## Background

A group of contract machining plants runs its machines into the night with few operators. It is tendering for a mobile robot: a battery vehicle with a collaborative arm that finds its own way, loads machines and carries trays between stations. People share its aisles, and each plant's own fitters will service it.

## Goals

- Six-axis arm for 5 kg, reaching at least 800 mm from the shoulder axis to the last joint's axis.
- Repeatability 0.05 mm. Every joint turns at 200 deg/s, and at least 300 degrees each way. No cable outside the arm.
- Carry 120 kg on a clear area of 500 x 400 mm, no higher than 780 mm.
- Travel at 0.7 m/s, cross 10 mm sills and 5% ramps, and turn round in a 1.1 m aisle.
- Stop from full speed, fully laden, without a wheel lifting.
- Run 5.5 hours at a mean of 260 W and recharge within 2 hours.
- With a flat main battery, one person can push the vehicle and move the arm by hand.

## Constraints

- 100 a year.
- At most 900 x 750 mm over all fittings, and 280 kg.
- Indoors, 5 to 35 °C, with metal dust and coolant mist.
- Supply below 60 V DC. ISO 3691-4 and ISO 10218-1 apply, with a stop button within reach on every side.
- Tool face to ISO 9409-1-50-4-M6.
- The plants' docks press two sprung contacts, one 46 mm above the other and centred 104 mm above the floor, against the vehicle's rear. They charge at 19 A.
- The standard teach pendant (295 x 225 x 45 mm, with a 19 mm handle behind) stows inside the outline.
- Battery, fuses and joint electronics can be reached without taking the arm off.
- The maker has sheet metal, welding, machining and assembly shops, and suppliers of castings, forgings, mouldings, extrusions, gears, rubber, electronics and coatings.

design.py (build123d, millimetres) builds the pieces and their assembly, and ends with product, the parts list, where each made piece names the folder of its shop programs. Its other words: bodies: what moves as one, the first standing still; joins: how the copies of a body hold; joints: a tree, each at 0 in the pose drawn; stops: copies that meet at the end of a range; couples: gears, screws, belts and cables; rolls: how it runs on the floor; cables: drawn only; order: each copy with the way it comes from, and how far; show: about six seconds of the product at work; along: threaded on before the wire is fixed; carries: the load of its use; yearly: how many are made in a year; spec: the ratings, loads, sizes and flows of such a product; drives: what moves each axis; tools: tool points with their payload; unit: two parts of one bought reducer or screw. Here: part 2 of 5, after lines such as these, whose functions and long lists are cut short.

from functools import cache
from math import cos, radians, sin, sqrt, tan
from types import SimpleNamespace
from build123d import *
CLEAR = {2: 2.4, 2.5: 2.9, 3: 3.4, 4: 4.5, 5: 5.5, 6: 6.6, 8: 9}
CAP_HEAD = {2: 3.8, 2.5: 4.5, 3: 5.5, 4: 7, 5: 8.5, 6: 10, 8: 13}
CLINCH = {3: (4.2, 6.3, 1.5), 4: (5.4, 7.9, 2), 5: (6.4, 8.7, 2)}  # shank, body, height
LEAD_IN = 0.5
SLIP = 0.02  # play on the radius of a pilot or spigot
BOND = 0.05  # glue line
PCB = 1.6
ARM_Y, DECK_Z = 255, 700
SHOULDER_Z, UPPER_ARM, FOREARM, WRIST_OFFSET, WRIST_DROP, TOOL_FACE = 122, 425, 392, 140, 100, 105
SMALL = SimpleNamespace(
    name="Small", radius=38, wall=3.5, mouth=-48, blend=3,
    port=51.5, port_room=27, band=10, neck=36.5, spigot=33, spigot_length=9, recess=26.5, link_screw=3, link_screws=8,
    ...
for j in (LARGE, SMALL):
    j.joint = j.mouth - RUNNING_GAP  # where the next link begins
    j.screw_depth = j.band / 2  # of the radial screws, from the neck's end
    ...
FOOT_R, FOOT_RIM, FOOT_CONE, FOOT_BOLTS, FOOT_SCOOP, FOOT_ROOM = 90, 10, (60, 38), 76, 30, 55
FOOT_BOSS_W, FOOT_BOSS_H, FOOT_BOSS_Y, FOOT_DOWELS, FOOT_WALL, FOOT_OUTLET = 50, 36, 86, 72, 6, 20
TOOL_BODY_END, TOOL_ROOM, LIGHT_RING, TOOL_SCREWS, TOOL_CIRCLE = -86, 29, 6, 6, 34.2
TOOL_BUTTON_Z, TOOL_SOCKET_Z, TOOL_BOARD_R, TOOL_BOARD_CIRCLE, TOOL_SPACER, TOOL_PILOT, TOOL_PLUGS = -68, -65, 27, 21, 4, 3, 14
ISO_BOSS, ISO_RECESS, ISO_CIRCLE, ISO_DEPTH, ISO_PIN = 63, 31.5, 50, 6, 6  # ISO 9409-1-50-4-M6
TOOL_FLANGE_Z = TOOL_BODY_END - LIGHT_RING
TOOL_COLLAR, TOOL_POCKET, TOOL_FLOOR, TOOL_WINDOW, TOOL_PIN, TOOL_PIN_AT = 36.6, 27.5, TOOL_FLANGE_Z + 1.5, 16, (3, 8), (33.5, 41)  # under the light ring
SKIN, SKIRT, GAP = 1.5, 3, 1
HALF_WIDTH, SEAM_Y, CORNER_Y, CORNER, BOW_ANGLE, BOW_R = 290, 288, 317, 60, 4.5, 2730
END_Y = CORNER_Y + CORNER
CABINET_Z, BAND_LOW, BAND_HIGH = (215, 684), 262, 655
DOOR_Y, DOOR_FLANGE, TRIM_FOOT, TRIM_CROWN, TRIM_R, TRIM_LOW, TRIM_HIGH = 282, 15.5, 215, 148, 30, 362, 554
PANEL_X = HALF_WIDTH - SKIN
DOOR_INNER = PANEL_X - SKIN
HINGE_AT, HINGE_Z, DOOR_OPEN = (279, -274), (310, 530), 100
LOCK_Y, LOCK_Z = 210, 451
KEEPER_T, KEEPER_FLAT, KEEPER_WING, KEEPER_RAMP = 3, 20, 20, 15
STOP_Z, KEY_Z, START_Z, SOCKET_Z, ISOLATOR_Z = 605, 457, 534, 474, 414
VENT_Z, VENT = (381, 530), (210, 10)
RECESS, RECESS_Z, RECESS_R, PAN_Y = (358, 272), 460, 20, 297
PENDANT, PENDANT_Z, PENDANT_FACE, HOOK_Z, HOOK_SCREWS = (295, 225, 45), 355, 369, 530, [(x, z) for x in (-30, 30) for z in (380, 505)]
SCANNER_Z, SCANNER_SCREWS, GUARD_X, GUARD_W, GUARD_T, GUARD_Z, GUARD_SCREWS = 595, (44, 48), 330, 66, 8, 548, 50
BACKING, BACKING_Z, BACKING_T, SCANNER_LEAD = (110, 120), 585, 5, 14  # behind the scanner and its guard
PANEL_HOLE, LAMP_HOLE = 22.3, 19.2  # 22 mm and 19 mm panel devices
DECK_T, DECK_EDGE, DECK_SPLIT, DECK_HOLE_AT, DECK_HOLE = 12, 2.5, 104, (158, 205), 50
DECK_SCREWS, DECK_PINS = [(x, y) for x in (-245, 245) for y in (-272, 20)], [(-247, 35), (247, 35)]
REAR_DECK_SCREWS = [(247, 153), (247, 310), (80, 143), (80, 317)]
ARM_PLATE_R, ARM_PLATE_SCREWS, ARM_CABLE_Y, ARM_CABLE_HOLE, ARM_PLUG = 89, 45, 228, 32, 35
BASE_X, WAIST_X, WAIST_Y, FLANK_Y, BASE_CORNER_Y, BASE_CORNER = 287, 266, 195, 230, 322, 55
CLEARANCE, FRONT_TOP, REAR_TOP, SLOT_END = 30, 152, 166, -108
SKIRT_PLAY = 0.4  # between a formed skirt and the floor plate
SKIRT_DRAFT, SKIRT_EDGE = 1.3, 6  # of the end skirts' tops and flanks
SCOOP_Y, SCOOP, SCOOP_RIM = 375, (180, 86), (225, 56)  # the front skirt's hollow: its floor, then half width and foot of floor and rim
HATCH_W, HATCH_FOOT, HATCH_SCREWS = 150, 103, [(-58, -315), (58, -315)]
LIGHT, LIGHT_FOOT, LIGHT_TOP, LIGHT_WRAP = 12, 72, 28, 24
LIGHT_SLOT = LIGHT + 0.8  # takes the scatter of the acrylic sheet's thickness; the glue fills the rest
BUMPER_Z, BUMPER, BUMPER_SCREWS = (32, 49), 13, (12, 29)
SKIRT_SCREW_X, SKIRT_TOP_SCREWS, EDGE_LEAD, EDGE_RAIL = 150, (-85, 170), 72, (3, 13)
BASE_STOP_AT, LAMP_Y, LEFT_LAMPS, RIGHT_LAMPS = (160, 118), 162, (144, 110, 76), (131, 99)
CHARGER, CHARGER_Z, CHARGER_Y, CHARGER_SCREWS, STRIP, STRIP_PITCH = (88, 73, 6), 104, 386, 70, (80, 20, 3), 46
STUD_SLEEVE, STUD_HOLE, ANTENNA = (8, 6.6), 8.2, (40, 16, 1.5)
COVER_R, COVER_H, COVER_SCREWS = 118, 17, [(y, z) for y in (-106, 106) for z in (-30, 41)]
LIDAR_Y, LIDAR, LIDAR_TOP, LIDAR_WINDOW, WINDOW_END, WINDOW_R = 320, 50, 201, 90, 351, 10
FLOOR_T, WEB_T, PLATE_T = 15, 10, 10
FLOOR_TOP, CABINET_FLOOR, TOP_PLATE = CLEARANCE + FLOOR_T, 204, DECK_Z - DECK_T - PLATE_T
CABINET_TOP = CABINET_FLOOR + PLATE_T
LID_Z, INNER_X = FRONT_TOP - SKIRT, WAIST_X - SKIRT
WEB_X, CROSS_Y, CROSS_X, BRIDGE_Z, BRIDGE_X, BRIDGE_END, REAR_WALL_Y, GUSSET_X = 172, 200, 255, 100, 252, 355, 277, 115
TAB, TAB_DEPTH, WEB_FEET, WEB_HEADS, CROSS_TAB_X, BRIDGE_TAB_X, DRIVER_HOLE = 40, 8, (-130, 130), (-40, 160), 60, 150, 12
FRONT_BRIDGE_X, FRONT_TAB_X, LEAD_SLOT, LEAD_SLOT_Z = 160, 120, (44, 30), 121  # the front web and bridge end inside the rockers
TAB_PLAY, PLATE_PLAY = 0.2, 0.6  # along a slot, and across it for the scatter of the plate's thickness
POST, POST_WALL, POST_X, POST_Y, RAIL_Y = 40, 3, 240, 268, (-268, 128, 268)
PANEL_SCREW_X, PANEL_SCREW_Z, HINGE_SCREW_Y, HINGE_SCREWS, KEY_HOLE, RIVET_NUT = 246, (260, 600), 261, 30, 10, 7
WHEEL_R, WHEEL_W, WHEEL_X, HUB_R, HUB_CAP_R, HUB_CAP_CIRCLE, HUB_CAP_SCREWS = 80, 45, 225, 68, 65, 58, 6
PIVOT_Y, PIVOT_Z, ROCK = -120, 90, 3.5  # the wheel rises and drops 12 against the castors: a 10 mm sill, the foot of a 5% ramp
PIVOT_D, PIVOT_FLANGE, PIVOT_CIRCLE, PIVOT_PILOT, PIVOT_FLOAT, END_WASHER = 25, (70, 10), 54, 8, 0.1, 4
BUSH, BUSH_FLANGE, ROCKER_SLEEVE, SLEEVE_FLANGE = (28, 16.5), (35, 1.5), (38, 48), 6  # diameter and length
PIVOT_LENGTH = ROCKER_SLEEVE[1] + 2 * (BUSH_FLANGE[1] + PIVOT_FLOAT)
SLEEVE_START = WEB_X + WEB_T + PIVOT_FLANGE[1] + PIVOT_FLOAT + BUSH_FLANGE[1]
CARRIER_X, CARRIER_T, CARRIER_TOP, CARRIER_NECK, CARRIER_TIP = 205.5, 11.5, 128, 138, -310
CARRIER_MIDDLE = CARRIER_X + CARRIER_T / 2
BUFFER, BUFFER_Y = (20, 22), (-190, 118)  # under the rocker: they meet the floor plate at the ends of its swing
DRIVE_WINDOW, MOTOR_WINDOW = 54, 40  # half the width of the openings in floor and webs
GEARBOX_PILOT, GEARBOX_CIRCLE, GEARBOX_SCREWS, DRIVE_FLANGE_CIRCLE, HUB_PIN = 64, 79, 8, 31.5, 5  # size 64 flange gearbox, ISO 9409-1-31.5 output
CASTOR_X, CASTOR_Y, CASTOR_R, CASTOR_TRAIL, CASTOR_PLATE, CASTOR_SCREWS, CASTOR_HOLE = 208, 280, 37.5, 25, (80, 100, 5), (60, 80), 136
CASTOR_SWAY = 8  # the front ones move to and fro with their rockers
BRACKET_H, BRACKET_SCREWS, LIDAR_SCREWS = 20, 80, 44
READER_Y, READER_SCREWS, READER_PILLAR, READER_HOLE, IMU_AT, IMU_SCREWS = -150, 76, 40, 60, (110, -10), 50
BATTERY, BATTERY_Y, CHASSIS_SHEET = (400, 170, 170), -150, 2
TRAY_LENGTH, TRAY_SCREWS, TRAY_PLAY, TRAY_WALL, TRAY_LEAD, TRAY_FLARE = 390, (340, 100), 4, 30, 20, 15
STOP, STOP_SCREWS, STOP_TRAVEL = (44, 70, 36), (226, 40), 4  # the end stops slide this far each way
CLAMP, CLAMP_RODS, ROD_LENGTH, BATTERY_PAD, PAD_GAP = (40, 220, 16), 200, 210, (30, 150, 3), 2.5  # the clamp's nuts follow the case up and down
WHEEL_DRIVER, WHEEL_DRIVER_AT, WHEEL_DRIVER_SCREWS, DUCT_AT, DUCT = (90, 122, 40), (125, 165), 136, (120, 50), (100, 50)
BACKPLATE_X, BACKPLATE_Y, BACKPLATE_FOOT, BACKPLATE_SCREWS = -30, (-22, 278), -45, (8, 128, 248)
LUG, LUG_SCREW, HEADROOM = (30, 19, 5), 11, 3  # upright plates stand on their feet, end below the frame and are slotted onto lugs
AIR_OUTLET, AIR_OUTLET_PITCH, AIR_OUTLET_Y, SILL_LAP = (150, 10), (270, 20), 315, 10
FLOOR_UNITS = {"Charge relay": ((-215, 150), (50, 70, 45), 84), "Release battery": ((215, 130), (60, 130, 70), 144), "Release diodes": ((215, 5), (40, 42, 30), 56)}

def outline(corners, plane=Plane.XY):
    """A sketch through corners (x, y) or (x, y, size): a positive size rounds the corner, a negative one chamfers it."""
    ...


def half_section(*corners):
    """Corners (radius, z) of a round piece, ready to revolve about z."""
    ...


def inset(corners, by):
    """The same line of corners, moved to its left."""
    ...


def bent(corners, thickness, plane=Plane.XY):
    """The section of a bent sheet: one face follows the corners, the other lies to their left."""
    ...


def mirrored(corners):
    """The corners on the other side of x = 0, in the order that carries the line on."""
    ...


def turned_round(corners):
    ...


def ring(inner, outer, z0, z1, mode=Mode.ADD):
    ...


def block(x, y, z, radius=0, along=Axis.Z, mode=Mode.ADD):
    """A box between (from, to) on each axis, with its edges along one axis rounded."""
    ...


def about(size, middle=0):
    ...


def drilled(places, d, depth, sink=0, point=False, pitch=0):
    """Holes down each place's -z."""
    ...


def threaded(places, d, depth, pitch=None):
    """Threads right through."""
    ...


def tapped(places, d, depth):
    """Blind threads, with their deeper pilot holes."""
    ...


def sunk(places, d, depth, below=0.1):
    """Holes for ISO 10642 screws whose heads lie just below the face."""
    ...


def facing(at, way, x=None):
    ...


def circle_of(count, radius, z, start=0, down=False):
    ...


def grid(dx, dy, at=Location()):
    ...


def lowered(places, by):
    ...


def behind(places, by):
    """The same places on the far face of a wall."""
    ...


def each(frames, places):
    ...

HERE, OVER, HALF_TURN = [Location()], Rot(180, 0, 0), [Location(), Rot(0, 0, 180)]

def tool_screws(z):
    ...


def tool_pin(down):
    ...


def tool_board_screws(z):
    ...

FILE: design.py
def make_tool_flange():
    """Its collar seats on the tool body, centred by a pilot and set by a pin; the light leaves through six windows."""
    face, rim, pilot = -TOOL_FACE, -TOOL_FACE + ISO_DEPTH, TOOL_BODY_END + TOOL_PILOT
    with BuildPart() as flange:  # ISO 9409-1-50-4-M6
        revolve(half_section((0, rim), (ISO_RECESS / 2, rim), (ISO_RECESS / 2, face, -LEAD_IN), (ISO_BOSS / 2, face, -LEAD_IN), (ISO_BOSS / 2, rim), (SMALL.radius, rim, -2), (SMALL.radius, TOOL_FLANGE_Z),
                             (TOOL_COLLAR, TOOL_FLANGE_Z), (TOOL_COLLAR, TOOL_BODY_END), (TOOL_ROOM - SLIP, TOOL_BODY_END), (TOOL_ROOM - SLIP, pilot, -LEAD_IN), (TOOL_POCKET, pilot),
                             (TOOL_POCKET, TOOL_FLOOR), (0, TOOL_FLOOR)), Axis.Z)
        with Locations(*circle_of(TOOL_SCREWS, TOOL_ROOM, 0)):
            block(about(20), about(TOOL_WINDOW), (TOOL_FLOOR, pilot), mode=Mode.SUBTRACT)
        tapped(circle_of(4, ISO_CIRCLE / 2, face, 45, down=True), 6, 9)
        drilled(circle_of(1, ISO_CIRCLE / 2, face, down=True), ISO_PIN + 0.01, ISO_DEPTH + 1, point=True)
        drilled(tool_screws(rim), CLEAR[2.5], TOOL_BODY_END - rim)
        drilled(tool_screws(rim), CAP_HEAD[2.5] + 0.5, 3)
        drilled(tool_pin(False), TOOL_PIN[0] - 0.02, TOOL_PIN[1] / 2 + 1, point=True)
        tapped(tool_board_screws(TOOL_FLOOR), 2.5, 5.5)
    return flange.part


def make_tool_board():
    with BuildPart() as board:
        ring(0, TOOL_BOARD_R, 0, PCB)
        drilled(tool_board_screws(PCB), 2.7, PCB)
    return board.part


def make_tool_button():
    with BuildPart() as button:
        revolve(half_section((0, -14), (5, -14), (5, 0), (6.5, 0), (6.5, 1.2, -0.6), (0, 1.2)), Axis.Z)
    return button.part


def make_tool_socket():
    with BuildPart() as socket:
        revolve(half_section((0, -13), (4, -13), (4, 0), (5, 0), (5, 6, -0.6), (3, 6), (3, 2), (0, 2)), Axis.Z)
    return socket.part


# ---------------------------------------------------------------- plans of the body
def bowed_end(x, y, corner, radius):
    """One end of the body from the right seam to the left: flank, chamfer, bowed face."""
    half = [(x, SEAM_Y), (x, y, radius), (x - corner, y + corner, radius), (0, y + corner + (x - corner) * tan(radians(BOW_ANGLE)), BOW_R)]
    return half + mirrored(half)


CABINET_END = bowed_end(HALF_WIDTH, CORNER_Y, CORNER, 3 * SKIN)
BASE_END = bowed_end(BASE_X, BASE_CORNER_Y, BASE_CORNER, 4 + SKIRT)
BASE_SIDE = [(BASE_X, 2 - SEAM_Y), (BASE_X, -FLANK_Y, 4 + SKIRT), (WAIST_X, -WAIST_Y, 4), (WAIST_X, WAIST_Y, 4), (BASE_X, FLANK_Y, 4 + SKIRT), (BASE_X, SEAM_Y - 2)]
INNER_END = [(INNER_X, CORNER_Y - 10, 10), (INNER_X - 53, END_Y - 17, 10), (53 - INNER_X, END_Y - 17, 10), (-INNER_X, CORNER_Y - 10, 10)]


def along(a, b, distance, z):
    """On the wall from corner a to corner b, looking outward."""
    start, way = Vector(*a[:2], z), (Vector(*b[:2]) - Vector(*a[:2])).normalized()
    return facing(start + way * distance, (way.Y, -way.X, 0), x=way)


def on_chamfer(end, side, z):
    """The middle of an end's chamfer; side 1 is the one toward +x."""
    a, b = end[1:3] if side > 0 else end[-3:-1]
    return along(a, b, (Vector(*b[:2]) - Vector(*a[:2])).length / 2, z)


def on_bow(end, x, z):
    """On an end's bowed face, looking outward."""
    apex, radius = end[3][1:]
    way = Vector(x, sqrt(radius ** 2 - x ** 2), 0)
    return facing(Vector(0, apex - radius / cos(radians(BOW_ANGLE)), z) + way, way)


def on_side(x, y, z):
    return facing((x, y, z), (1 if x > 0 else -1, 0, 0), x=(0, 1 if x > 0 else -1, 0))


def on_top(points, z):
    return [Pos(x, y, z) for x, y in points]


PANEL_END = inset(CABINET_END, SKIN)
EDGE_Z = sum(BUMPER_Z) / 2
END_SKIRT_SCREWS = [on_bow(BASE_END, x, EDGE_Z) for x in (-SKIRT_SCREW_X, SKIRT_SCREW_X)] + [on_chamfer(BASE_END, side, EDGE_Z) for side in (1, -1)]
EDGE_LEAD_AT = on_bow(BASE_END, EDGE_LEAD, EDGE_Z)
JOGGLE = (Vector(BASE_X, FLANK_Y) - Vector(WAIST_X, WAIST_Y)).length
BUMPER_END_SCREWS = ([along(BASE_SIDE[3], BASE_SIDE[4], d, EDGE_Z - 2) for d in BUMPER_SCREWS]
                     + [along(*mirrored(BASE_SIDE[3:5]), JOGGLE - d, EDGE_Z - 2) for d in BUMPER_SCREWS])
SIDE_SCREWS = [on_side(side * WAIST_X, y, CABINET_FLOOR + PLATE_T / 2) for side in (1, -1) for y in SKIRT_TOP_SCREWS]
CASTORS = [Pos(x, y) for y in (CASTOR_Y, -CASTOR_Y) for x in (CASTOR_X, -CASTOR_X)]
LID_SCREWS = on_top([(-SKIRT_SCREW_X, -CROSS_Y - WEB_T / 2), (SKIRT_SCREW_X, -CROSS_Y - WEB_T / 2)], FRONT_TOP)
DUCTS = on_top([DUCT_AT, (-DUCT_AT[0], DUCT_AT[1])], CABINET_TOP)  # the cables' ways to the base
WHEEL_DRIVERS = on_top([WHEEL_DRIVER_AT, (-WHEEL_DRIVER_AT[0], WHEEL_DRIVER_AT[1])], CABINET_TOP)
BATTERY_AT, IMU_PLACE, READER_AT, ARM_AT = Pos(0, BATTERY_Y, CABINET_TOP), Pos(*IMU_AT, CABINET_TOP), Pos(0, READER_Y, FLOOR_TOP + READER_PILLAR), Pos(0, ARM_Y, DECK_Z)
BACKPLATE_FEET = on_top([(BACKPLATE_FOOT, y) for y in BACKPLATE_SCREWS], CABINET_TOP)
BATTERY_ENDS, BATTERY_RODS = each([BATTERY_AT], HALF_TURN), grid(0, CLAMP_RODS, BATTERY_AT)
BACKPLATE_HEADS = [facing((BACKPLATE_X, y, TOP_PLATE - POST - LUG_SCREW), (1, 0, 0), x=(0, 1, 0)) for y in RAIL_Y[1:]]
REAR_DECK_PLACES = on_top(REAR_DECK_SCREWS + mirrored(REAR_DECK_SCREWS), DECK_Z)
READER_FEET = lowered(grid(READER_SCREWS, 0, READER_AT), READER_PILLAR)
BRACKET_FEET = grid(BRACKET_SCREWS, 0, Pos(0, LIDAR_Y, BRIDGE_Z + PLATE_T))
CHARGER_FEET = grid(CHARGER_SCREWS, 0, facing((0, BRIDGE_END, CHARGER_Z), (0, 1, 0), x=(-1, 0, 0)))
GUSSETS = each(HALF_TURN, grid(2 * GUSSET_X, 0))
CROSS_TABS, WALL_TABS = (grid(2 * CROSS_TAB_X, 0, Pos(0, y + WEB_T / 2)) for y in (CROSS_Y, REAR_WALL_Y))
BRIDGE_TABS, FRONT_TABS = (grid(2 * x, 0, Pos(0, CROSS_Y + WEB_T, BRIDGE_Z + PLATE_T / 2) * Rot(90, 0, 0)) for x in (BRIDGE_TAB_X, FRONT_TAB_X))
GUSSET_TAB = [Pos(0, CASTOR_Y) * Rot(0, 0, 90)]


# ---------------------------------------------------------------- welded chassis and frame
def tabs(places, z):
    """They place a plate in the next one, and are welded into its slots."""
    with Locations(*places):
        block(about(TAB), about(WEB_T), z)


def slots(places, z):
    with Locations(*places):
        block(about(TAB + TAB_PLAY), about(WEB_T + PLATE_PLAY), z, mode=Mode.SUBTRACT)


def web_tabs(spots, sides=(1, -1)):
    return [Pos(side * (WEB_X + WEB_T / 2), y) * Rot(0, 0, 90) for side in sides for y in spots]


def make_floor_plate():
    half = inset(BASE_SIDE, SKIRT)[1:-1] + inset(BASE_END, SKIRT + SKIRT_PLAY)[1:-1]
    with BuildPart() as plate:
        with BuildSketch(Plane.XY.offset(CLEARANCE)):
            add(outline(half + turned_round(half)))
            with Locations((BASE_X, 0), (-BASE_X, 0)):  # wheel, carrier, gearbox and motor
                RectangleRounded(2 * (BASE_X - CARRIER_X + 10), 2 * WHEEL_R + 40, 8, mode=Mode.SUBTRACT)
                RectangleRounded(2 * (BASE_X - 125), 2 * DRIVE_WINDOW, 8, mode=Mode.SUBTRACT)
                RectangleRounded(2 * (BASE_X - 15), 2 * MOTOR_WINDOW, 8, mode=Mode.SUBTRACT)
            with Locations(*CASTORS[:2]):
                Circle(CASTOR_HOLE / 2, mode=Mode.SUBTRACT)
            with Locations(*CASTORS[2:]):
                SlotCenterToCenter(CASTOR_SWAY, CASTOR_HOLE, rotation=90, mode=Mode.SUBTRACT)
            with Locations((0, READER_Y)):
                Circle(READER_HOLE / 2, mode=Mode.SUBTRACT)
            with Locations((EDGE_LEAD, CHARGER_Y), (-EDGE_LEAD, -CHARGER_Y)):  # the safety edges' leads
                RectangleRounded(16, 60, 7, mode=Mode.SUBTRACT)
            Rectangle(2 * HALF_WIDTH, 2 * (CHARGER_Y - SKIRT - SKIRT_PLAY), mode=Mode.INTERSECT)
        extrude(amount=FLOOR_T)
        slots(web_tabs(WEB_FEET) + each(HALF_TURN, CROSS_TABS) + each(GUSSETS, GUSSET_TAB), (CLEARANCE, FLOOR_TOP))
        tapped(lowered(each(HALF_TURN, END_SKIRT_SCREWS + BUMPER_END_SCREWS), SKIRT), 4, 11)
        threaded(READER_FEET, 5, FLOOR_T)
    return plate.part


def pivot_frame(side, x):
    return on_side(side * x, PIVOT_Y, PIVOT_Z)


def pivot_screws(z):
    return circle_of(3, PIVOT_CIRCLE / 2, z, 90)


def make_web(side):
    """Carries a rocker's pivot pin, whose flange lies on the plate as rolled: nothing on the welded chassis needs machining."""
    arch, middle = WHEEL_R + DRIVE_WINDOW + 4, Plane.YZ.offset(side * (WEB_X + WEB_T / 2))
    with BuildPart() as web:
        extrude(outline([(-CROSS_Y, FLOOR_TOP), (-DRIVE_WINDOW, FLOOR_TOP), (-DRIVE_WINDOW, arch, 20), (DRIVE_WINDOW, arch, 20), (DRIVE_WINDOW, FLOOR_TOP),
                         (CROSS_Y, FLOOR_TOP), (CROSS_Y, CABINET_FLOOR), (SLOT_END + SKIRT + GAP, CABINET_FLOOR), (SLOT_END + SKIRT + GAP, LID_Z, 2), (-CROSS_Y, LID_Z)], middle), WEB_T / 2, both=True)
        tabs(web_tabs(WEB_FEET, [side]), (FLOOR_TOP - TAB_DEPTH, FLOOR_TOP))
        tabs(web_tabs(WEB_HEADS, [side]), (CABINET_FLOOR, CABINET_FLOOR + TAB_DEPTH))
        with BuildSketch(middle):
            with Locations((-LAMP_Y, LEAD_SLOT_Z), (LAMP_Y, LEAD_SLOT_Z)):  # leads of the base's buttons
                SlotOverall(*LEAD_SLOT, rotation=90)
        extrude(amount=WEB_T, both=True, mode=Mode.SUBTRACT)
        drilled([pivot_frame(side, WEB_X + WEB_T)], PIVOT_D, WEB_T)
        threaded(each([pivot_frame(side, WEB_X + WEB_T)], pivot_screws(0)), 8, WEB_T)
    return web.part


def make_cross_web(front=False):
    """The front one is built at the rear and turned round."""
    with BuildPart() as web:
        with BuildSketch(Plane.XZ.offset(-CROSS_Y)):
            with Locations((0, (FLOOR_TOP + LID_Z) / 2)):
                Rectangle(2 * (WEB_X + WEB_T if front else CROSS_X), LID_Z - FLOOR_TOP)
            with Locations((0, BRIDGE_Z + 28)):
                SlotOverall(180, 22, mode=Mode.SUBTRACT)
        extrude(amount=-WEB_T)
        tabs(CROSS_TABS, (FLOOR_TOP - TAB_DEPTH, FLOOR_TOP))
        slots(FRONT_TABS if front else BRIDGE_TABS, (0, WEB_T))
        if front:
            tapped(on_top([(x, CROSS_Y + WEB_T / 2) for x in (-SKIRT_SCREW_X, SKIRT_SCREW_X)], LID_Z), 4, 11)
    return web.part


def make_gusset():
    """Stands on the floor plate and carries a bridge."""
    with BuildPart() as gusset:
        block(about(WEB_T), (CROSS_Y + WEB_T + TAB_PLAY, BRIDGE_END - 10), (FLOOR_TOP, BRIDGE_Z), 1, Axis.X)
        tabs(GUSSET_TAB, (FLOOR_TOP - TAB_DEPTH, FLOOR_TOP))
    return gusset.part


def make_castor_bridge():
    top, half = BRIDGE_Z + PLATE_T, [(BRIDGE_X, CROSS_Y + WEB_T), (BRIDGE_X, BRIDGE_END, -22)]
    with BuildPart() as bridge:
        extrude(outline(half + mirrored(half), Plane.XY.offset(BRIDGE_Z)), PLATE_T)
        tabs(BRIDGE_TABS, (0, TAB_DEPTH))
        slots(WALL_TABS, (BRIDGE_Z, top))
        threaded(each(CASTORS[:2], grid(*CASTOR_SCREWS, Pos(0, 0, top))), 8, PLATE_T)
        threaded(BRACKET_FEET, 4, PLATE_T)
        tapped(CHARGER_FEET, 5, 10)
    return bridge.part


def make_front_bridge():
    """Carries the front lidar and the hatch; built at the rear and turned round."""
    half = [(FRONT_BRIDGE_X, CROSS_Y + WEB_T), (FRONT_BRIDGE_X, BRIDGE_END, -22)]
    with BuildPart() as bridge:
        extrude(outline(half + mirrored(half), Plane.XY.offset(BRIDGE_Z)), PLATE_T)
        tabs(FRONT_TABS, (0, TAB_DEPTH))
        threaded(BRACKET_FEET + on_top(turned_round(HATCH_SCREWS), BRIDGE_Z + PLATE_T), 4, PLATE_T)
    return bridge.part


def make_rear_wall():
    foot = BRIDGE_Z + PLATE_T
    with BuildPart() as wall:
        with BuildSketch(Plane.XZ.offset(-REAR_WALL_Y)):
            with Locations((0, (foot + CABINET_FLOOR) / 2)):
                Rectangle(2 * (BASE_X - SKIRT - GAP), CABINET_FLOOR - foot)
            with Locations((0, foot + 26)):
                SlotOverall(180, 26, mode=Mode.SUBTRACT)
        extrude(amount=-WEB_T)
        tabs(WALL_TABS, (foot - TAB_DEPTH, foot))
        tabs(WALL_TABS, (CABINET_FLOOR, CABINET_FLOOR + TAB_DEPTH))
    return wall.part


def floor_unit(piece):
    return Pos(*FLOOR_UNITS[piece][0], CABINET_TOP)


def floor_unit_screws(piece):
    return grid(0, FLOOR_UNITS[piece][2], floor_unit(piece))


def stop_screws(z):
    """Of a battery stop, from the battery's middle."""
    return grid(0, STOP_SCREWS[1], Pos(STOP_SCREWS[0], 0, z))


def make_cabinet_floor():
    with BuildPart() as plate:
        with BuildSketch(Plane.XY.offset(CABINET_FLOOR)):
            add(outline(INNER_END + turned_round(INNER_END)))
            with Locations(*lowered(DUCTS, CABINET_TOP)):
                SlotOverall(*DUCT, mode=Mode.SUBTRACT)
            with Locations((0, READER_Y)):
                RectangleRounded(110, 80, 10, mode=Mode.SUBTRACT)
            with Locations(*grid(*AIR_OUTLET_PITCH, Pos(0, AIR_OUTLET_Y))):  # the cooling air leaves into the rear scanner's slot
                SlotOverall(*AIR_OUTLET, mode=Mode.SUBTRACT)
        extrude(amount=PLATE_T)
        slots(web_tabs(WEB_HEADS) + WALL_TABS, (CABINET_FLOOR, CABINET_TOP))
        below = each(HALF_TURN, BRACKET_FEET) + LID_SCREWS + on_top(HATCH_SCREWS, FRONT_TOP)  # a driver reaches these screws from above
        drilled(on_top([(at.position.X, at.position.Y) for at in below], CABINET_TOP), DRIVER_HOLE, PLATE_T)
        threaded(BATTERY_RODS, 6, PLATE_T)
        threaded(each(BATTERY_ENDS, stop_screws(0)) + BACKPLATE_FEET, 5, PLATE_T)
        threaded(grid(*TRAY_SCREWS, BATTERY_AT) + [at for piece in FLOOR_UNITS for at in floor_unit_screws(piece)], 4, PLATE_T)
        threaded(each(WHEEL_DRIVERS, grid(0, WHEEL_DRIVER_SCREWS)) + grid(IMU_SCREWS, 0, IMU_PLACE), 4, PLATE_T)
        tapped(lowered(SIDE_SCREWS, SKIRT), 4, 11)
    return plate.part


def box_tube(length, plane=Plane.XY):
    with BuildSketch(plane, mode=Mode.PRIVATE) as section:
        RectangleRounded(POST, POST, 2 * POST_WALL)
        RectangleRounded(POST - 2 * POST_WALL, POST - 2 * POST_WALL, POST_WALL, mode=Mode.SUBTRACT)
    extrude(section.sketch, length)


def hinge_screws(x):
    return [on_side(x, -HINGE_SCREW_Y, z + dz) for z in HINGE_Z for dz in about(HINGE_SCREWS)]


def make_post(hinged):
    """The front left and rear right posts carry the doors' hinges."""
    side = -1 if hinged else 1
    with BuildPart() as post:
        box_tube(TOP_PLATE - CABINET_TOP, Plane((POST_X, side * POST_Y, CABINET_TOP)))
        screws = [facing((PANEL_SCREW_X, side * SEAM_Y, z), (0, side, 0)) for z in PANEL_SCREW_Z]
        drilled(screws, CLEAR[5], POST_WALL)
        drilled(behind(screws, POST), KEY_HOLE, POST_WALL)  # screw and key pass through, so that only one wall is clamped
        if hinged:
            drilled(hinge_screws(POST_X + POST / 2), RIVET_NUT, POST_WALL)
    return post.part


def make_side_rail():
    with BuildPart() as rail:
        box_tube(2 * POST_Y - POST, Plane.XZ.offset(POST / 2 - POST_Y))
    return rail.part


def make_cross_rail():
    with BuildPart() as rail:
        box_tube(2 * POST_X - POST, Plane.YZ.offset(POST / 2 - POST_X))
    return rail.part


def make_plate_lug():
    """About its screw."""
    with BuildPart() as lug:
        block(about(LUG[0]), (LUG_SCREW - LUG[1], LUG_SCREW), (-LUG[2], 0), 1)
        threaded(HERE, 5, LUG[2])
    return lug.part


ARM_PLATE_PLACES = [ARM_AT * at for at in circle_of(4, ARM_PLATE_SCREWS + 15, 0, 22.5)]


def make_top_plate():
    top = TOP_PLATE + PLATE_T
    with BuildPart() as plate:
        with BuildSketch(Plane.XY.offset(TOP_PLATE)):
            add(outline(INNER_END + turned_round(INNER_END)))
            with Locations((0, (RAIL_Y[0] + RAIL_Y[1]) / 2)):
                RectangleRounded(2 * POST_X - POST - 20, RAIL_Y[1] - RAIL_Y[0] - POST - 40, 30, mode=Mode.SUBTRACT)
            with Locations(DECK_HOLE_AT):
                Circle(DECK_HOLE / 2, mode=Mode.SUBTRACT)
            with Locations((0, ARM_CABLE_Y)):
                Circle(ARM_CABLE_HOLE / 2, mode=Mode.SUBTRACT)
        extrude(amount=PLATE_T)
        threaded(on_top(DECK_SCREWS, top), 6, PLATE_T)
        threaded(lowered(REAR_DECK_PLACES, DECK_T), 4, PLATE_T)
        threaded(lowered(ARM_PLATE_PLACES, DECK_T), 8, PLATE_T)
    return plate.part


def make_lock_keeper():
    """Its bent wings catch the cam, which draws the door in against its buffers."""
    x, ramp = POST_X + POST / 2, radians(KEEPER_RAMP)
    out, up = KEEPER_WING * sin(ramp), KEEPER_FLAT / 2 + KEEPER_WING * cos(ramp)
    corners = [(x + out, LOCK_Z + up), (x, LOCK_Z + KEEPER_FLAT / 2, 2 * KEEPER_T), (x, LOCK_Z - KEEPER_FLAT / 2, 2 * KEEPER_T), (x + out, LOCK_Z - up)]
    with BuildPart() as keeper:
        extrude(bent(corners, KEEPER_T, Plane.XZ.offset(-POST_Y - 10)), POST_Y - LOCK_Y - 6)
    return keeper.part


def make_arm_plate():
    """Its countersunk screws centre it on the welded frame; a round and a diamond pin set the foot on it."""
    with BuildPart() as plate:
        revolve(half_section((ARM_PLATE_SCREWS, -DECK_T), (ARM_PLATE_R, -DECK_T, -LEAD_IN), (ARM_PLATE_R, 0, -LEAD_IN), (ARM_PLATE_SCREWS, 0, -2)), Axis.Z)
        sunk([ARM_AT.inverse() * at for at in ARM_PLATE_PLACES], 8, DECK_T, below=0.5)
        threaded(circle_of(4, FOOT_BOLTS, 0, 45), 8, DECK_T)
        drilled(circle_of(2, FOOT_DOWELS, 0), 5.98, DECK_T)
    return plate.part


# ---------------------------------------------------------------- running gear
def gearbox_screws(z):
    return circle_of(GEARBOX_SCREWS, GEARBOX_CIRCLE / 2, z, 180 / GEARBOX_SCREWS, down=True)


CARRIER_PIVOT = Pos(PIVOT_Y, PIVOT_Z - WHEEL_R)


def buffer_seats():
    """In the rocker's plane, about the wheel's axis, looking down: each buffer lands flat at its end of the swing."""
    return [CARRIER_PIVOT * Rot(0, 0, -turn) * facing((y - PIVOT_Y, FLOOR_TOP + BUFFER[1] - PIVOT_Z, 0), (0, -1, 0), x=(1, 0, 0)) for y, turn in zip(BUFFER_Y, (ROCK, -ROCK))]


def sleeve_screws(z):
    return circle_of(4, PIVOT_CIRCLE / 2, z, 45)


def make_wheel_carrier():
    """The rocker, about the wheel's axis with x toward the rear; the same on both sides. Its two seats are bored in one set-up."""
    face, pad_end, pad_top, belly = CARRIER_T / 2, CASTOR_PLATE[1] / 2 - CASTOR_Y + TAB_PLAY, BRIDGE_Z + PLATE_T, PIVOT_Z - PIVOT_FLANGE[0] / 2 - 1
    nose, tail = ([(p.X, p.Y + WHEEL_R, 2) for p in ((at * Pos(x, 0)).position for x in about(BUFFER[0] + 6))] for at in buffer_seats())
    tab = about(TAB, -CASTOR_Y)
    corners = [(CARRIER_TIP, pad_top), (tab[0], pad_top), (tab[0], pad_top - TAB_DEPTH), (tab[1], pad_top - TAB_DEPTH), (tab[1], pad_top), (pad_end, pad_top), (pad_end, BRIDGE_Z), *nose,
               (PIVOT_Y - 25, belly, 15), (PIVOT_Y + 25, belly, 15), (-30, CLEARANCE, 40), (30, CLEARANCE, 40), *tail, (tail[1][0], CARRIER_TOP - 20, 5), (45, CARRIER_TOP, 20),
               (-175, CARRIER_TOP, 20), (-215, CARRIER_NECK, 20), (-250, CARRIER_NECK, 20), (CARRIER_TIP, pad_top + 10, 4)]
    with BuildPart() as carrier:
        with BuildSketch(Plane.XY.offset(-face)):
            add(outline([(y, z - WHEEL_R, *size) for y, z, *size in corners]))
            Circle(GEARBOX_PILOT / 2 + SLIP, mode=Mode.SUBTRACT)
            with Locations(CARRIER_PIVOT):
                Circle(ROCKER_SLEEVE[0] / 2, mode=Mode.SUBTRACT)
        extrude(amount=CARRIER_T)
        threaded(gearbox_screws(-face), 4, CARRIER_T)
        threaded(each([CARRIER_PIVOT], sleeve_screws(face)), 6, CARRIER_T)
        tapped(buffer_seats(), 6, 12)
    return carrier.part


def make_castor_pad():
    """Welded under the rocker's nose, on its tab; about the castor's swivel, as on the left."""
    top = BRIDGE_Z + PLATE_T
    with BuildPart() as pad:
        block(about(CASTOR_PLATE[0] + 4), about(CASTOR_PLATE[1]), (BRIDGE_Z, top), 8)
        block(about(CARRIER_T + PLATE_PLAY, CARRIER_MIDDLE - CASTOR_X), about(TAB + TAB_PLAY), (BRIDGE_Z, top), mode=Mode.SUBTRACT)
        threaded(grid(*CASTOR_SCREWS, Pos(0, 0, top)), 8, PLATE_T)
    return pad.part


def make_pivot_pin():
    """z = 0 is the face that lies on the web."""
    r, (flange, thick), end = PIVOT_D / 2, PIVOT_FLANGE, PIVOT_FLANGE[1] + PIVOT_LENGTH
    with BuildPart() as pin:
        revolve(half_section((0, -PIVOT_PILOT), (r - 0.15, -PIVOT_PILOT, -1), (r - 0.15, 0), (flange / 2, 0, -LEAD_IN), (flange / 2, thick, -LEAD_IN), (r - SLIP, thick), (r - SLIP, end, -1), (0, end)), Axis.Z)
        drilled(pivot_screws(thick), CLEAR[8], thick)
        tapped([Pos(0, 0, end)], 8, 14)
    return pin.part

SLEEVE_SEAT = CARRIER_X + CARRIER_T - SLEEVE_START


def make_pivot_sleeve():
    """Screwed to the rocker's outer face; its two bushes stand far enough apart to take the wheel's overhang."""
    r, length, bore, top = ROCKER_SLEEVE[0] / 2 - SLIP, ROCKER_SLEEVE[1], BUSH[0] / 2, SLEEVE_SEAT + SLEEVE_FLANGE
    with BuildPart() as sleeve:
        revolve(half_section((bore, 0, -LEAD_IN), (r, 0, -LEAD_IN), (r, SLEEVE_SEAT), (PIVOT_FLANGE[0] / 2, SLEEVE_SEAT, -LEAD_IN), (PIVOT_FLANGE[0] / 2, top, -LEAD_IN), (r, top),
                             (r, length, -LEAD_IN), (bore, length, -LEAD_IN)), Axis.Z)
        drilled(sleeve_screws(top), CLEAR[6], SLEEVE_FLANGE)
    return sleeve.part


def make_pivot_bush():
    (flange, thick), bore, end = BUSH_FLANGE, PIVOT_D / 2, BUSH_FLANGE[1] - BUSH[1]
    with BuildPart() as bush:
        revolve(half_section((bore, end), (BUSH[0] / 2, end, -LEAD_IN), (BUSH[0] / 2, 0), (flange / 2, 0), (flange / 2, thick), (bore, thick, 1.5)), Axis.Z)
    return bush.part


def make_wheel_buffer():
    r, height = BUFFER[0] / 2, BUFFER[1]
    with BuildPart() as buffer:
        revolve(half_section((0, -10), (3, -10, -LEAD_IN), (3, 0), (r, 0), (r, height, 2), (0, height)), Axis.Z)
    return buffer.part


DRIVE_FACE = WHEEL_X - CARRIER_X


def make_wheel_motor():
    """Servo, brake and planetary gearbox; z = 0 is the mounting face."""
    with BuildPart() as motor:
        block(about(60), about(60), (-185, -62), 8)
        ring(0, GEARBOX_PILOT / 2, -62, DRIVE_FACE - 4)
        ring(0, 43, -5, 0)
        revolve(half_section((0, -10.1), (22.1, -10.1), (22.1, 0.1), (20.05, 0.1), (20.05, DRIVE_FACE), (0, DRIVE_FACE)), Axis.Z, mode=Mode.SUBTRACT)
        drilled(gearbox_screws(-5), CLEAR[4], 5)
    return motor.part


def hub_pin(z):
    return circle_of(1, DRIVE_FLANGE_CIRCLE / 2, z)


def hub_screws(z):
    """ISO 9409-1-31.5, filled up to seven beside the pin."""
    return circle_of(8, DRIVE_FLANGE_CIRCLE / 2, z)[1:]


def make_drive_flange():
    with BuildPart() as flange:
        revolve(half_section((0, -10), (22, -10), (22, 0), (20, 0), (20, DRIVE_FACE), (10, DRIVE_FACE), (10, DRIVE_FACE - 4), (0, DRIVE_FACE - 4)), Axis.Z)
        threaded(hub_screws(DRIVE_FACE), 5, 11)
        drilled(hub_pin(DRIVE_FACE), HUB_PIN + 2 * SLIP, 6)
    return flange.part


def make_wheel_hub():
    with BuildPart() as hub:
        revolve(half_section((0, -3), (10 - SLIP, -3, -LEAD_IN), (10 - SLIP, 0), (HUB_R, 0, -1), (HUB_R, WHEEL_W, -1), (HUB_CAP_CIRCLE - 7, WHEEL_W, -1), (HUB_CAP_CIRCLE - 7, 12), (0, 12)), Axis.Z)
        ring(0, 6, -3, 12, Mode.SUBTRACT)
        drilled(hub_screws(12), CLEAR[5], 12)
        drilled(hub_pin(12), HUB_PIN - 0.02, 12)
        tapped(circle_of(HUB_CAP_SCREWS, HUB_CAP_CIRCLE, WHEEL_W, 30), 4, 10)
    return hub.part


def make_hub_cap():
    with BuildPart() as cap:
        ring(0, HUB_CAP_R, 0, SKIRT)
        drilled(circle_of(HUB_CAP_SCREWS, HUB_CAP_CIRCLE, SKIRT, 30), CLEAR[4], SKIRT)
    return cap.part


def make_tyre():
    with BuildPart() as tyre:
        revolve(half_section((HUB_R + BOND, 0), (WHEEL_R, 0, 5), (WHEEL_R, WHEEL_W, 5), (HUB_R + BOND, WHEEL_W)), Axis.Z)
    return tyre.part


def make_castor_plate():
    with BuildPart() as plate:
        block(about(CASTOR_PLATE[0]), about(CASTOR_PLATE[1]), (BRIDGE_Z - CASTOR_PLATE[2], BRIDGE_Z), 8)
        ring(0, 34, BRIDGE_Z - 12, BRIDGE_Z)
        ring(0, 20.05, BRIDGE_Z - 8.05, BRIDGE_Z - 2.95, Mode.SUBTRACT)
        ring(0, 15.05, BRIDGE_Z - 12, BRIDGE_Z - 8, Mode.SUBTRACT)
        drilled(grid(*CASTOR_SCREWS, Pos(0, 0, BRIDGE_Z)), CLEAR[8], CASTOR_PLATE[2])
    return plate.part


CASTOR_AXLE = facing((0, CASTOR_TRAIL, CASTOR_R), (1, 0, 0))


def make_castor_fork():
    crown = BRIDGE_Z - 12.1
    with BuildPart() as fork:
        revolve(half_section((0, crown - 8), (30, crown - 8), (30, crown), (15, crown), (15, BRIDGE_Z - 8), (20, BRIDGE_Z - 8), (20, BRIDGE_Z - 3), (0, BRIDGE_Z - 3)), Axis.Z)
        for x in (-19, 15):
            extrude(outline([(-22, crown - 4), (CASTOR_TRAIL - 6, CASTOR_R - 12, 8), (CASTOR_TRAIL + 14, CASTOR_R - 12, 8), (22, crown - 4)], Plane.YZ.offset(x)), 4)
        with Locations(CASTOR_AXLE):
            Cylinder(6, 42)
    return fork.part


def make_castor_wheel():
    with BuildPart() as wheel:
        revolve(half_section((6.05, -14.9), (CASTOR_R, -14.9, 5), (CASTOR_R, 14.9, 5), (6.05, 14.9)), Axis.Z)
    return wheel.part


# ---------------------------------------------------------------- skirts
def side_devices(side):
    """The stop button, then the lit buttons of a side skirt."""
    return [on_side(side * WAIST_X, -side * BASE_STOP_AT[0], BASE_STOP_AT[1])] + [on_side(side * WAIST_X, side * LAMP_Y, z) for z in (LEFT_LAMPS if side > 0 else RIGHT_LAMPS)]


def cover_frame(side):
    return on_side(side * WAIST_X, 0, WHEEL_R)


def cover_screws(z):
    return on_top(COVER_SCREWS, z)


def make_side_skirt(side):
    with BuildPart() as skirt:
        extrude(bent(BASE_SIDE if side > 0 else turned_round(BASE_SIDE), SKIRT, Plane.XY.offset(CLEARANCE)), CABINET_TOP - CLEARANCE)
        block(about(2 * HALF_WIDTH), (-SEAM_Y, SLOT_END + SKIRT), (LID_Z, CABINET_TOP), mode=Mode.SUBTRACT)  # the front scanner's slot
        with BuildSketch(Plane(cover_frame(side))):
            with Locations((0, -WHEEL_R / 2 + 8)):
                SlotCenterToCenter(WHEEL_R, 2 * WHEEL_R + 12, rotation=90)
        extrude(amount=-SKIRT, mode=Mode.SUBTRACT)
        drilled(side_devices(side)[:1], PANEL_HOLE, SKIRT)
        drilled(side_devices(side)[1:], LAMP_HOLE, SKIRT)
        drilled(each([cover_frame(side)], cover_screws(0)), CLINCH[4][0], SKIRT)
        drilled([at for at in each(HALF_TURN, BUMPER_END_SCREWS) if at.position.X * side > 0], CLEAR[4], SKIRT)
        sunk([at for at in SIDE_SCREWS if at.position.X * side > 0], 4, SKIRT, below=-0.3)
    return skirt.part


def make_base_lid():
    half = [(WAIST_X, SLOT_END - 4), (WAIST_X, -WAIST_Y, 4), (BASE_X, -FLANK_Y, 7), (BASE_X, 2 - SEAM_Y)]
    with BuildPart() as lid:
        extrude(outline(half + mirrored(half), Plane.XY.offset(LID_Z)), SKIRT)
        extrude(bent([(-CROSS_Y + 20, LID_Z), (SLOT_END + SKIRT, LID_Z, 4 + SKIRT), (SLOT_END + SKIRT, CABINET_FLOOR - 0.5)], SKIRT, Plane.YZ), WAIST_X, both=True)
        drilled(LID_SCREWS, CLEAR[4], SKIRT)
    return lid.part


def end_skirt_body(top, front, wall=0, lead=0):
    """An end skirt as if it stood at the rear; with a wall, the room inside it; with a lead, running on past its trimmed edges."""
    slope = tan(radians(SKIRT_DRAFT))
    flank = [(BASE_X + (BASE_CORNER_Y - SEAM_Y + lead) * slope, SEAM_Y - lead)]
    with BuildPart() as body:
        extrude(outline(inset(flank + BASE_END[1:-1] + mirrored(flank), wall), Plane.XY.offset(CLEARANCE - lead)), top + 2 * lead)
        split(bisect_by=Plane((0, SEAM_Y, top - wall), z_dir=(0, slope, 1)), keep=Keep.BOTTOM)
        if front:
            for y, (x, z) in ((SCOOP_Y - wall, SCOOP), (SCOOP_Y + 13 - wall, SCOOP_RIM)):
                with BuildSketch(Plane.XZ.offset(-y)):
                    with Locations((0, z + top / 2)):
                        RectangleRounded(2 * x + 0.4 * wall, top + 0.4 * wall, 12)
            loft(mode=Mode.SUBTRACT)
        else:
            block(about(BASE_X), (CHARGER_Y - wall, CHARGER_Y + 5), (-top, top), mode=Mode.SUBTRACT)  # the land for the charging block
        fillet(body.faces().sort_by(Axis.Z)[-1].edges().filter_by(lambda edge: edge.center().Y > SEAM_Y - lead + 1), SKIRT_EDGE - wall)
    return body.part


def front_light_frame(side):
    """On the chamfer's top edge: x runs outward, y up, z across the light."""
    return on_chamfer(BASE_END, side, FRONT_TOP) * Rot(0, -90, 0)


def make_front_skirt():
    with BuildPart() as skirt:
        add(end_skirt_body(FRONT_TOP, True))
        add(end_skirt_body(FRONT_TOP, True, SKIRT), mode=Mode.SUBTRACT)
        block(about(HATCH_W + 2), (SEAM_Y, END_Y + 20), (HATCH_FOOT - 1, FRONT_TOP + 20), 4, Axis.Y, Mode.SUBTRACT)
        for side in (1, -1):
            with Locations(on_chamfer(BASE_END, side, LIGHT_FOOT)):
                block(about(LIGHT_SLOT), (0, FRONT_TOP), (-LIGHT_TOP, 1), 3.2, Axis.Z, Mode.SUBTRACT)
        drilled(lowered([EDGE_LEAD_AT], -0.1), 5, SKIRT + 1)
        drilled(lowered(END_SKIRT_SCREWS, -0.1), CLEAR[4], SKIRT + 1)
    return skirt.part


def make_front_light():
    drop = FRONT_TOP - LIGHT_FOOT - 3
    with BuildPart() as light:
        extrude(outline([(0.3, 0.3, 1.5), (-LIGHT_TOP, 0.3), (-LIGHT_TOP, -10), (-10, -10, 2), (-10, -drop), (0.3, -drop)], Plane.XY.offset(-LIGHT / 2)), LIGHT)
    return light.part


def rear_light_outline(play=0, proud=0):
    """Along the top edge of the left rear corner."""
    a, b, wrap = *BASE_END[1:3], LIGHT_WRAP + play
    line = [(a[0], a[1] - wrap), a, b, (b[0] - wrap, b[1] + wrap * tan(radians(BOW_ANGLE)))]
    back = inset(line, 6 + play)
    return inset(line, -proud) + [(*corner[:2], 2.7) for corner in back[::-1]]


CHARGER_AT = facing((0, CHARGER_Y, CHARGER_Z), (0, 1, 0), x=(-1, 0, 0))


def make_rear_skirt():
    with BuildPart() as skirt:
        add(end_skirt_body(REAR_TOP, False))
        add(end_skirt_body(REAR_TOP, False, SKIRT), mode=Mode.SUBTRACT)
        block(about(LIDAR_WINDOW), (SEAM_Y - 20, WINDOW_END), (REAR_TOP - 2 * SKIRT, REAR_TOP), WINDOW_R, mode=Mode.SUBTRACT)
        for notch in (rear_light_outline(0.2, 3), mirrored(rear_light_outline(0.2, 3))):
            extrude(outline(notch, Plane.XY.offset(REAR_TOP - LIGHT)), LIGHT, mode=Mode.SUBTRACT)
        drilled(grid(CHARGER_SCREWS, 0, CHARGER_AT), CLEAR[5], SKIRT + 1)
        drilled(grid(0, STRIP_PITCH, CHARGER_AT), STUD_HOLE, SKIRT + 1)
        drilled(lowered([EDGE_LEAD_AT], -0.1), 5, SKIRT + 1)
        drilled(lowered(END_SKIRT_SCREWS, -0.1), CLEAR[4], SKIRT + 1)
    return skirt.part


def make_rear_light():
    with BuildPart() as light:
        extrude(outline(rear_light_outline()), LIGHT)
    return light.part


def make_hatch():
    with BuildPart() as hatch:
        extrude(bent([(-SEAM_Y, FRONT_TOP), (-SCOOP_Y, FRONT_TOP, 2 * SKIN), (-SCOOP_Y, HATCH_FOOT)], SKIN, Plane.YZ), HATCH_W / 2, both=True)
        fillet(hatch.edges().filter_by(Axis.Y).group_by(Axis.Z)[0], 4)
        block(about(LIDAR_WINDOW), (-WINDOW_END, 20 - SEAM_Y), (LID_Z, FRONT_TOP), WINDOW_R, mode=Mode.SUBTRACT)
        drilled(on_top(HATCH_SCREWS, FRONT_TOP), CLEAR[4], SKIN)
    return hatch.part


def edge_rail_line(short):
    """Along the chamfers and the bow of an end skirt, from this far behind the flank's corner."""
    start = along(*BASE_END[1:3], short, 0).position
    half = [(start.X, start.Y)] + BASE_END[2:4]
    return half + mirrored(half)


def make_edge_rail():
    """Its screws hold the end skirt too."""
    t, h = EDGE_RAIL
    with BuildPart() as rail:
        extrude(bent(inset(edge_rail_line(8), -t), t, Plane.XY.offset(EDGE_Z - h / 2)), h)
        sunk(lowered(END_SKIRT_SCREWS, -t), 4, t + 0.1)
        drilled(lowered([EDGE_LEAD_AT], -t - 0.1), 5, t + 0.2)
    return rail.part


def make_bumper():
    """Stretched over its rail, and screwed down at its ends only."""
    t, h = EDGE_RAIL
    start = along(BASE_SIDE[3], BASE_SIDE[4], 4, 0).position
    half = [(start.X, start.Y), BASE_SIDE[4]] + BASE_END[1:4]
    with BuildPart() as bumper:
        extrude(bent(inset(half + mirrored(half), -BUMPER), BUMPER, Plane.XY.offset(BUMPER_Z[0])), BUMPER_Z[1] - BUMPER_Z[0])
        rim = Wire(outline(inset(half + mirrored(half), -BUMPER)).edges())
        fillet(bumper.faces().sort_by(Axis.Z)[-1].edges().filter_by(lambda e: rim.distance_to(e.position_at(0.5) - Vector(0, 0, BUMPER_Z[1])) < 0.01), 6)
        extrude(bent(inset(edge_rail_line(7), -t), t + 1, Plane.XY.offset(EDGE_Z - h / 2)), h, mode=Mode.SUBTRACT)
        drilled(lowered(BUMPER_END_SCREWS, -BUMPER), CLEAR[4], BUMPER)
        drilled(lowered(BUMPER_END_SCREWS, -BUMPER), 8, BUMPER - 7)
    return bumper.part


COVER_FACE = [(0, 27), (61, 27), (79, 23, 2), (84, 13), (92, 13), (106, COVER_H), (COVER_R - 0.6, COVER_H, 2), (COVER_R, 0)]
COVER_BACK = [(COVER_R - 5, 0), (COVER_R - 5.6, 12.5, 2), (106, 12.5), (92, 8.5), (80, 8.5, 2), (75.5, 19, 2), (60, 22.5), (0, 22.5)]
COVER_EAR = [(70, -55), (122, -55), (131, -10), (131, 18), (121, 58), (62, 52)]
COVER_NOTCH = [(140, -26), (140, 33), (97, 12), (97, -8)]


def wheel_cover_body():
    foot = CLEARANCE - WHEEL_R
    with BuildPart() as body:
        revolve(half_section(*COVER_FACE, (0, 0)), Axis.Z)
        for ear, notch in ((COVER_EAR, COVER_NOTCH), (mirrored(COVER_EAR), mirrored(COVER_NOTCH))):
            extrude(outline(ear), COVER_H, taper=1.5)
            extrude(outline(notch), COVER_H, taper=-1.5, mode=Mode.SUBTRACT)
        extrude(outline([(-2 * COVER_R, 0), (foot, 0), (foot + 0.8, 30), (-2 * COVER_R, 30)], Plane.YZ), 2 * COVER_R, both=True, mode=Mode.SUBTRACT)
    return body.part


def wheel_cover_room():
    with BuildPart() as room:
        revolve(half_section((0, 0), *COVER_BACK), Axis.Z)
        for x in (1, -1):  # the ears are solid
            block((x * 90, x * 2 * COVER_R), (-2 * COVER_R, 54), (0, COVER_H), 5, mode=Mode.SUBTRACT)
    return room.part


def make_wheel_cover():
    with BuildPart() as cover:
        add(wheel_cover_body())
        add(wheel_cover_room(), mode=Mode.SUBTRACT)
        drilled(cover_screws(COVER_H), CLEAR[4], COVER_H)
        drilled(cover_screws(COVER_H), 8, 6)
    return cover.part


def make_charging_block():
    with BuildPart() as part:
        block(about(CHARGER[0]), about(CHARGER[1]), (0, CHARGER[2]), 3)
        for y in about(STRIP_PITCH):
            block(about(STRIP[0] + 0.4), about(STRIP[1] + 0.4, y), (CHARGER[2] - STRIP[2] + 0.5, CHARGER[2]), 3.2, mode=Mode.SUBTRACT)
        drilled(grid(0, STRIP_PITCH, Pos(0, 0, CHARGER[2])), STUD_HOLE, CHARGER[2])
        sunk(grid(CHARGER_SCREWS, 0, Pos(0, 0, CHARGER[2])), 5, CHARGER[2])
    return part.part


def make_charging_strip():
    with BuildPart() as strip:
        block(about(STRIP[0]), about(STRIP[1]), (-STRIP[2], 0), 3.2)
        drilled(HERE, 5, STRIP[2])
    return strip.part


# ---------------------------------------------------------------- cabinet
def panel_screws(y):
    """On the flanges of an end panel that stands at the rear, looking inward."""
    return [facing((x, y, z), (0, -1, 0)) for x in (PANEL_SCREW_X, -PANEL_SCREW_X) for z in PANEL_SCREW_Z]


def end_panel_blank():
    flange = [(PANEL_SCREW_X - 12, SEAM_Y), (PANEL_X, SEAM_Y, 2 * SKIN)]
    extrude(bent(flange + PANEL_END[1:-1] + mirrored(flange), SKIN, Plane.XY.offset(CABINET_Z[0])), CABINET_Z[1] - CABINET_Z[0])
    block(about(2 * INNER_X + 6), (SEAM_Y, SEAM_Y + SKIN), (TOP_PLATE - 2, DECK_Z), mode=Mode.SUBTRACT)  # the flanges pass under the top plate
    drilled(panel_screws(SEAM_Y), CLINCH[5][0], SKIN)
    drilled([on_chamfer(PANEL_END, side, STOP_Z) for side in (1, -1)] + [on_chamfer(PANEL_END, -1, KEY_Z)], PANEL_HOLE, SKIN)


def make_front_panel():
    """Built at the rear and turned round."""
    with BuildPart() as panel:
        end_panel_blank()
        drilled([on_chamfer(PANEL_END, 1, z) for z in (SOCKET_Z, ISOLATOR_Z)], PANEL_HOLE, SKIN)
        drilled([on_chamfer(PANEL_END, 1, START_Z)], LAMP_HOLE, SKIN)
        with BuildSketch(Plane.XZ.offset(-END_Y)):
            with Locations(*[(0, z) for z in VENT_Z]):
                SlotOverall(*VENT)
        extrude(amount=-20, mode=Mode.SUBTRACT)
    return panel.part


def make_rear_panel():
    with BuildPart() as panel:
        end_panel_blank()
        block(about(RECESS[0]), (END_Y - 5, END_Y + 20), about(RECESS[1], RECESS_Z), RECESS_R, Axis.Y, Mode.SUBTRACT)
    return panel.part


def make_band(height):
    with BuildPart() as band:
        extrude(bent(CABINET_END, SKIN), height)
    return band.part


def on_pan(x, z):
    return facing((x, PAN_Y + SKIN, z), (0, 1, 0), x=(-1, 0, 0))


PAN_CABLE, PAN_DRAIN, *PAN_HOLES = on_top([(-125, 357), (-25, 338), (-25, 363), (-75, 363)], RECESS_Z - RECESS[1] / 2 - 3 + SKIN)


def panel_box(x, heights, back):
    """A sheet folded to a box behind an end panel that stands at the rear."""
    (low, high), r = heights, 2 * SKIN
    with BuildPart(mode=Mode.PRIVATE) as box:
        extrude(bent([(-x, END_Y + 10), (-x, back, r), (x, back, r), (x, END_Y + 10)], SKIN, Plane.XY.offset(low + r)), high - low - 2 * r)
        extrude(bent([(END_Y + 10, high), (back, high, r), (back, low, r), (END_Y + 10, low)], SKIN, Plane.YZ), x - r, both=True)
        edge = on_bow(inset(PANEL_END, SKIN), x, 0).position.Y
        with BuildPart(mode=Mode.INTERSECT):  # the flanges end on the panel's bow
            extrude(outline(inset(PANEL_END, SKIN)), DECK_Z)
            for side in (1, -1):
                block((side * (x - SKIN - 0.5), side * (x + 1)), (edge, END_Y + 20), (0, DECK_Z), mode=Mode.SUBTRACT)
    return box.part


def make_panel_sill():
    """Welded into an end panel's foot; it laps the cabinet floor and closes the gap to it"""
    inner = inset([(INNER_X, 0), *(corner[:2] for corner in INNER_END), (-INNER_X, 0)], SILL_LAP)
    with BuildPart() as sill:
        extrude(outline(inset(PANEL_END, SKIN), Plane.XY.offset(CABINET_Z[0])), SKIN)
        extrude(outline(inner, Plane.XY.offset(CABINET_Z[0])), SKIN, mode=Mode.SUBTRACT)
        block(about(2 * HALF_WIDTH), (0, SEAM_Y + 3 * SKIN), CABINET_Z, mode=Mode.SUBTRACT)
    return sill.part


def make_pendant_pan():
    with BuildPart() as pan:
        add(panel_box(RECESS[0] / 2 + 3, about(RECESS[1] + 6, RECESS_Z), PAN_Y))
        drilled([on_pan(*at) for at in HOOK_SCREWS], CLINCH[4][0], SKIN)
        drilled([PAN_CABLE], 14, SKIN)
        drilled([PAN_DRAIN], 10, SKIN)
        drilled(PAN_HOLES, 3.5, SKIN)  # the cable reel's screws
    return pan.part


def make_pendant_hook():
    """The pendant stands on its shelf, and its lip reaches behind the pendant's handle."""
    back, r, t = PAN_Y + SKIN, CHASSIS_SHEET, CHASSIS_SHEET
    with BuildPart() as hook:
        extrude(bent([(PENDANT_FACE - 8, PENDANT_Z), (back + t, PENDANT_Z, r), (back + t, HOOK_Z - t - 1, r), (back + 21.5, HOOK_Z - t - 1, r + t), (back + 21.5, HOOK_Z + 9)], t, Plane.YZ), 45, both=True)
        drilled(lowered([on_pan(*at) for at in HOOK_SCREWS], -t), CLEAR[4], t)
    return hook.part


SCANNER_AT = on_side(HALF_WIDTH, 0, SCANNER_Z)


def guard_screws(x):
    return grid(GUARD_SCREWS, 0, on_side(x, 0, GUARD_Z))


def make_door():
    """The left door; the right one is the same piece turned round."""
    (low, high), r, edge = CABINET_Z, 2 * SKIN, PANEL_X - DOOR_FLANGE
    with BuildPart() as door:
        extrude(bent([(edge, low), (PANEL_X, low, r), (PANEL_X, high, r), (edge, high)], SKIN, Plane.XZ.offset(DOOR_Y)), r - 2 * DOOR_Y)
        extrude(bent([(PANEL_X, 0), (PANEL_X, DOOR_Y, r), (edge, DOOR_Y)], SKIN, Plane.XY.offset(low + r)), high - low - 2 * r)
        drilled([on_side(PANEL_X, LOCK_Y, LOCK_Z)], PANEL_HOLE, SKIN)
        drilled(lowered(grid(*SCANNER_SCREWS, SCANNER_AT), SKIN), CLEAR[3], SKIN)
        drilled(lowered([SCANNER_AT], SKIN), SCANNER_LEAD, SKIN)
        drilled(guard_screws(PANEL_X), CLEAR[4], SKIN)
    return door.part


def make_scanner_backing():
    """Spreads a knock on the guard over the door."""
    with BuildPart() as plate:
        block((DOOR_INNER - BACKING_T, DOOR_INNER), about(BACKING[0]), about(BACKING[1], BACKING_Z), 10, Axis.X)
        threaded(lowered(grid(*SCANNER_SCREWS, SCANNER_AT), 2 * SKIN), 3, BACKING_T)
        threaded(guard_screws(DOOR_INNER), 4, BACKING_T)
        drilled(lowered([SCANNER_AT], 2 * SKIN), SCANNER_LEAD, BACKING_T)
    return plate.part


def trim_outline(edge, foot, crown):
    half = [(DOOR_Y, edge), (DOOR_Y, foot), (TRIM_FOOT, foot, TRIM_R), (TRIM_CROWN, crown, TRIM_R)]
    return outline(half + mirrored(half), Plane.YZ.offset(PANEL_X))


def make_upper_trim():
    with BuildPart() as trim:
        extrude(trim_outline(CABINET_Z[1], BAND_HIGH, TRIM_HIGH), SKIN)
        drilled(grid(*SCANNER_SCREWS, SCANNER_AT), CLEAR[3], SKIN)
        drilled([SCANNER_AT], SCANNER_LEAD, SKIN)
    return trim.part


def make_lower_trim():
    with BuildPart() as trim:
        extrude(trim_outline(CABINET_Z[0], BAND_LOW, TRIM_LOW), SKIN)
    return trim.part


def make_scanner_guard():
    with BuildPart() as guard:
        extrude(outline([(-GUARD_W / 2, GUARD_Z - GUARD_T / 2 - 2, 2), (GUARD_W / 2, GUARD_Z - GUARD_T / 2 - 2, 2), (GUARD_W / 2, SCANNER_Z + GUARD_W / 2, GUARD_W / 2 - 1),
                         (-GUARD_W / 2, SCANNER_Z + GUARD_W / 2, GUARD_W / 2 - 1)], Plane.YZ.offset(GUARD_X)), GUARD_T)
        sunk(guard_screws(GUARD_X + GUARD_T), 4, GUARD_T)
    return guard.part


def make_guard_spacer():
    with BuildPart() as spacer:
        block((PANEL_X, GUARD_X), about(GUARD_W), about(GUARD_T, GUARD_Z), 2)
        drilled(guard_screws(GUARD_X), CLEAR[4], GUARD_X - PANEL_X)
    return spacer.part


def deck_blank(corners):
    with BuildPart(mode=Mode.PRIVATE) as blank:
        extrude(outline(corners, Plane.XY.offset(DECK_Z - DECK_T)), DECK_T)
    return blank.part


def make_load_deck():
    with BuildPart() as deck:
        add(deck_blank([(HALF_WIDTH, DECK_SPLIT - GAP), (-HALF_WIDTH, DECK_SPLIT - GAP)] + turned_round(CABINET_END[1:-1])))
        chamfer(deck.faces().sort_by(Axis.Z)[-1].edges(), 1)
        drilled(on_top(DECK_SCREWS, DECK_Z), CLEAR[6], DECK_T)
        drilled(on_top(DECK_SCREWS, DECK_Z), 11, 6.5)
        drilled(on_top(DECK_PINS, DECK_Z), 6.01, DECK_T)  # for the pins of a tray fixture
    return deck.part
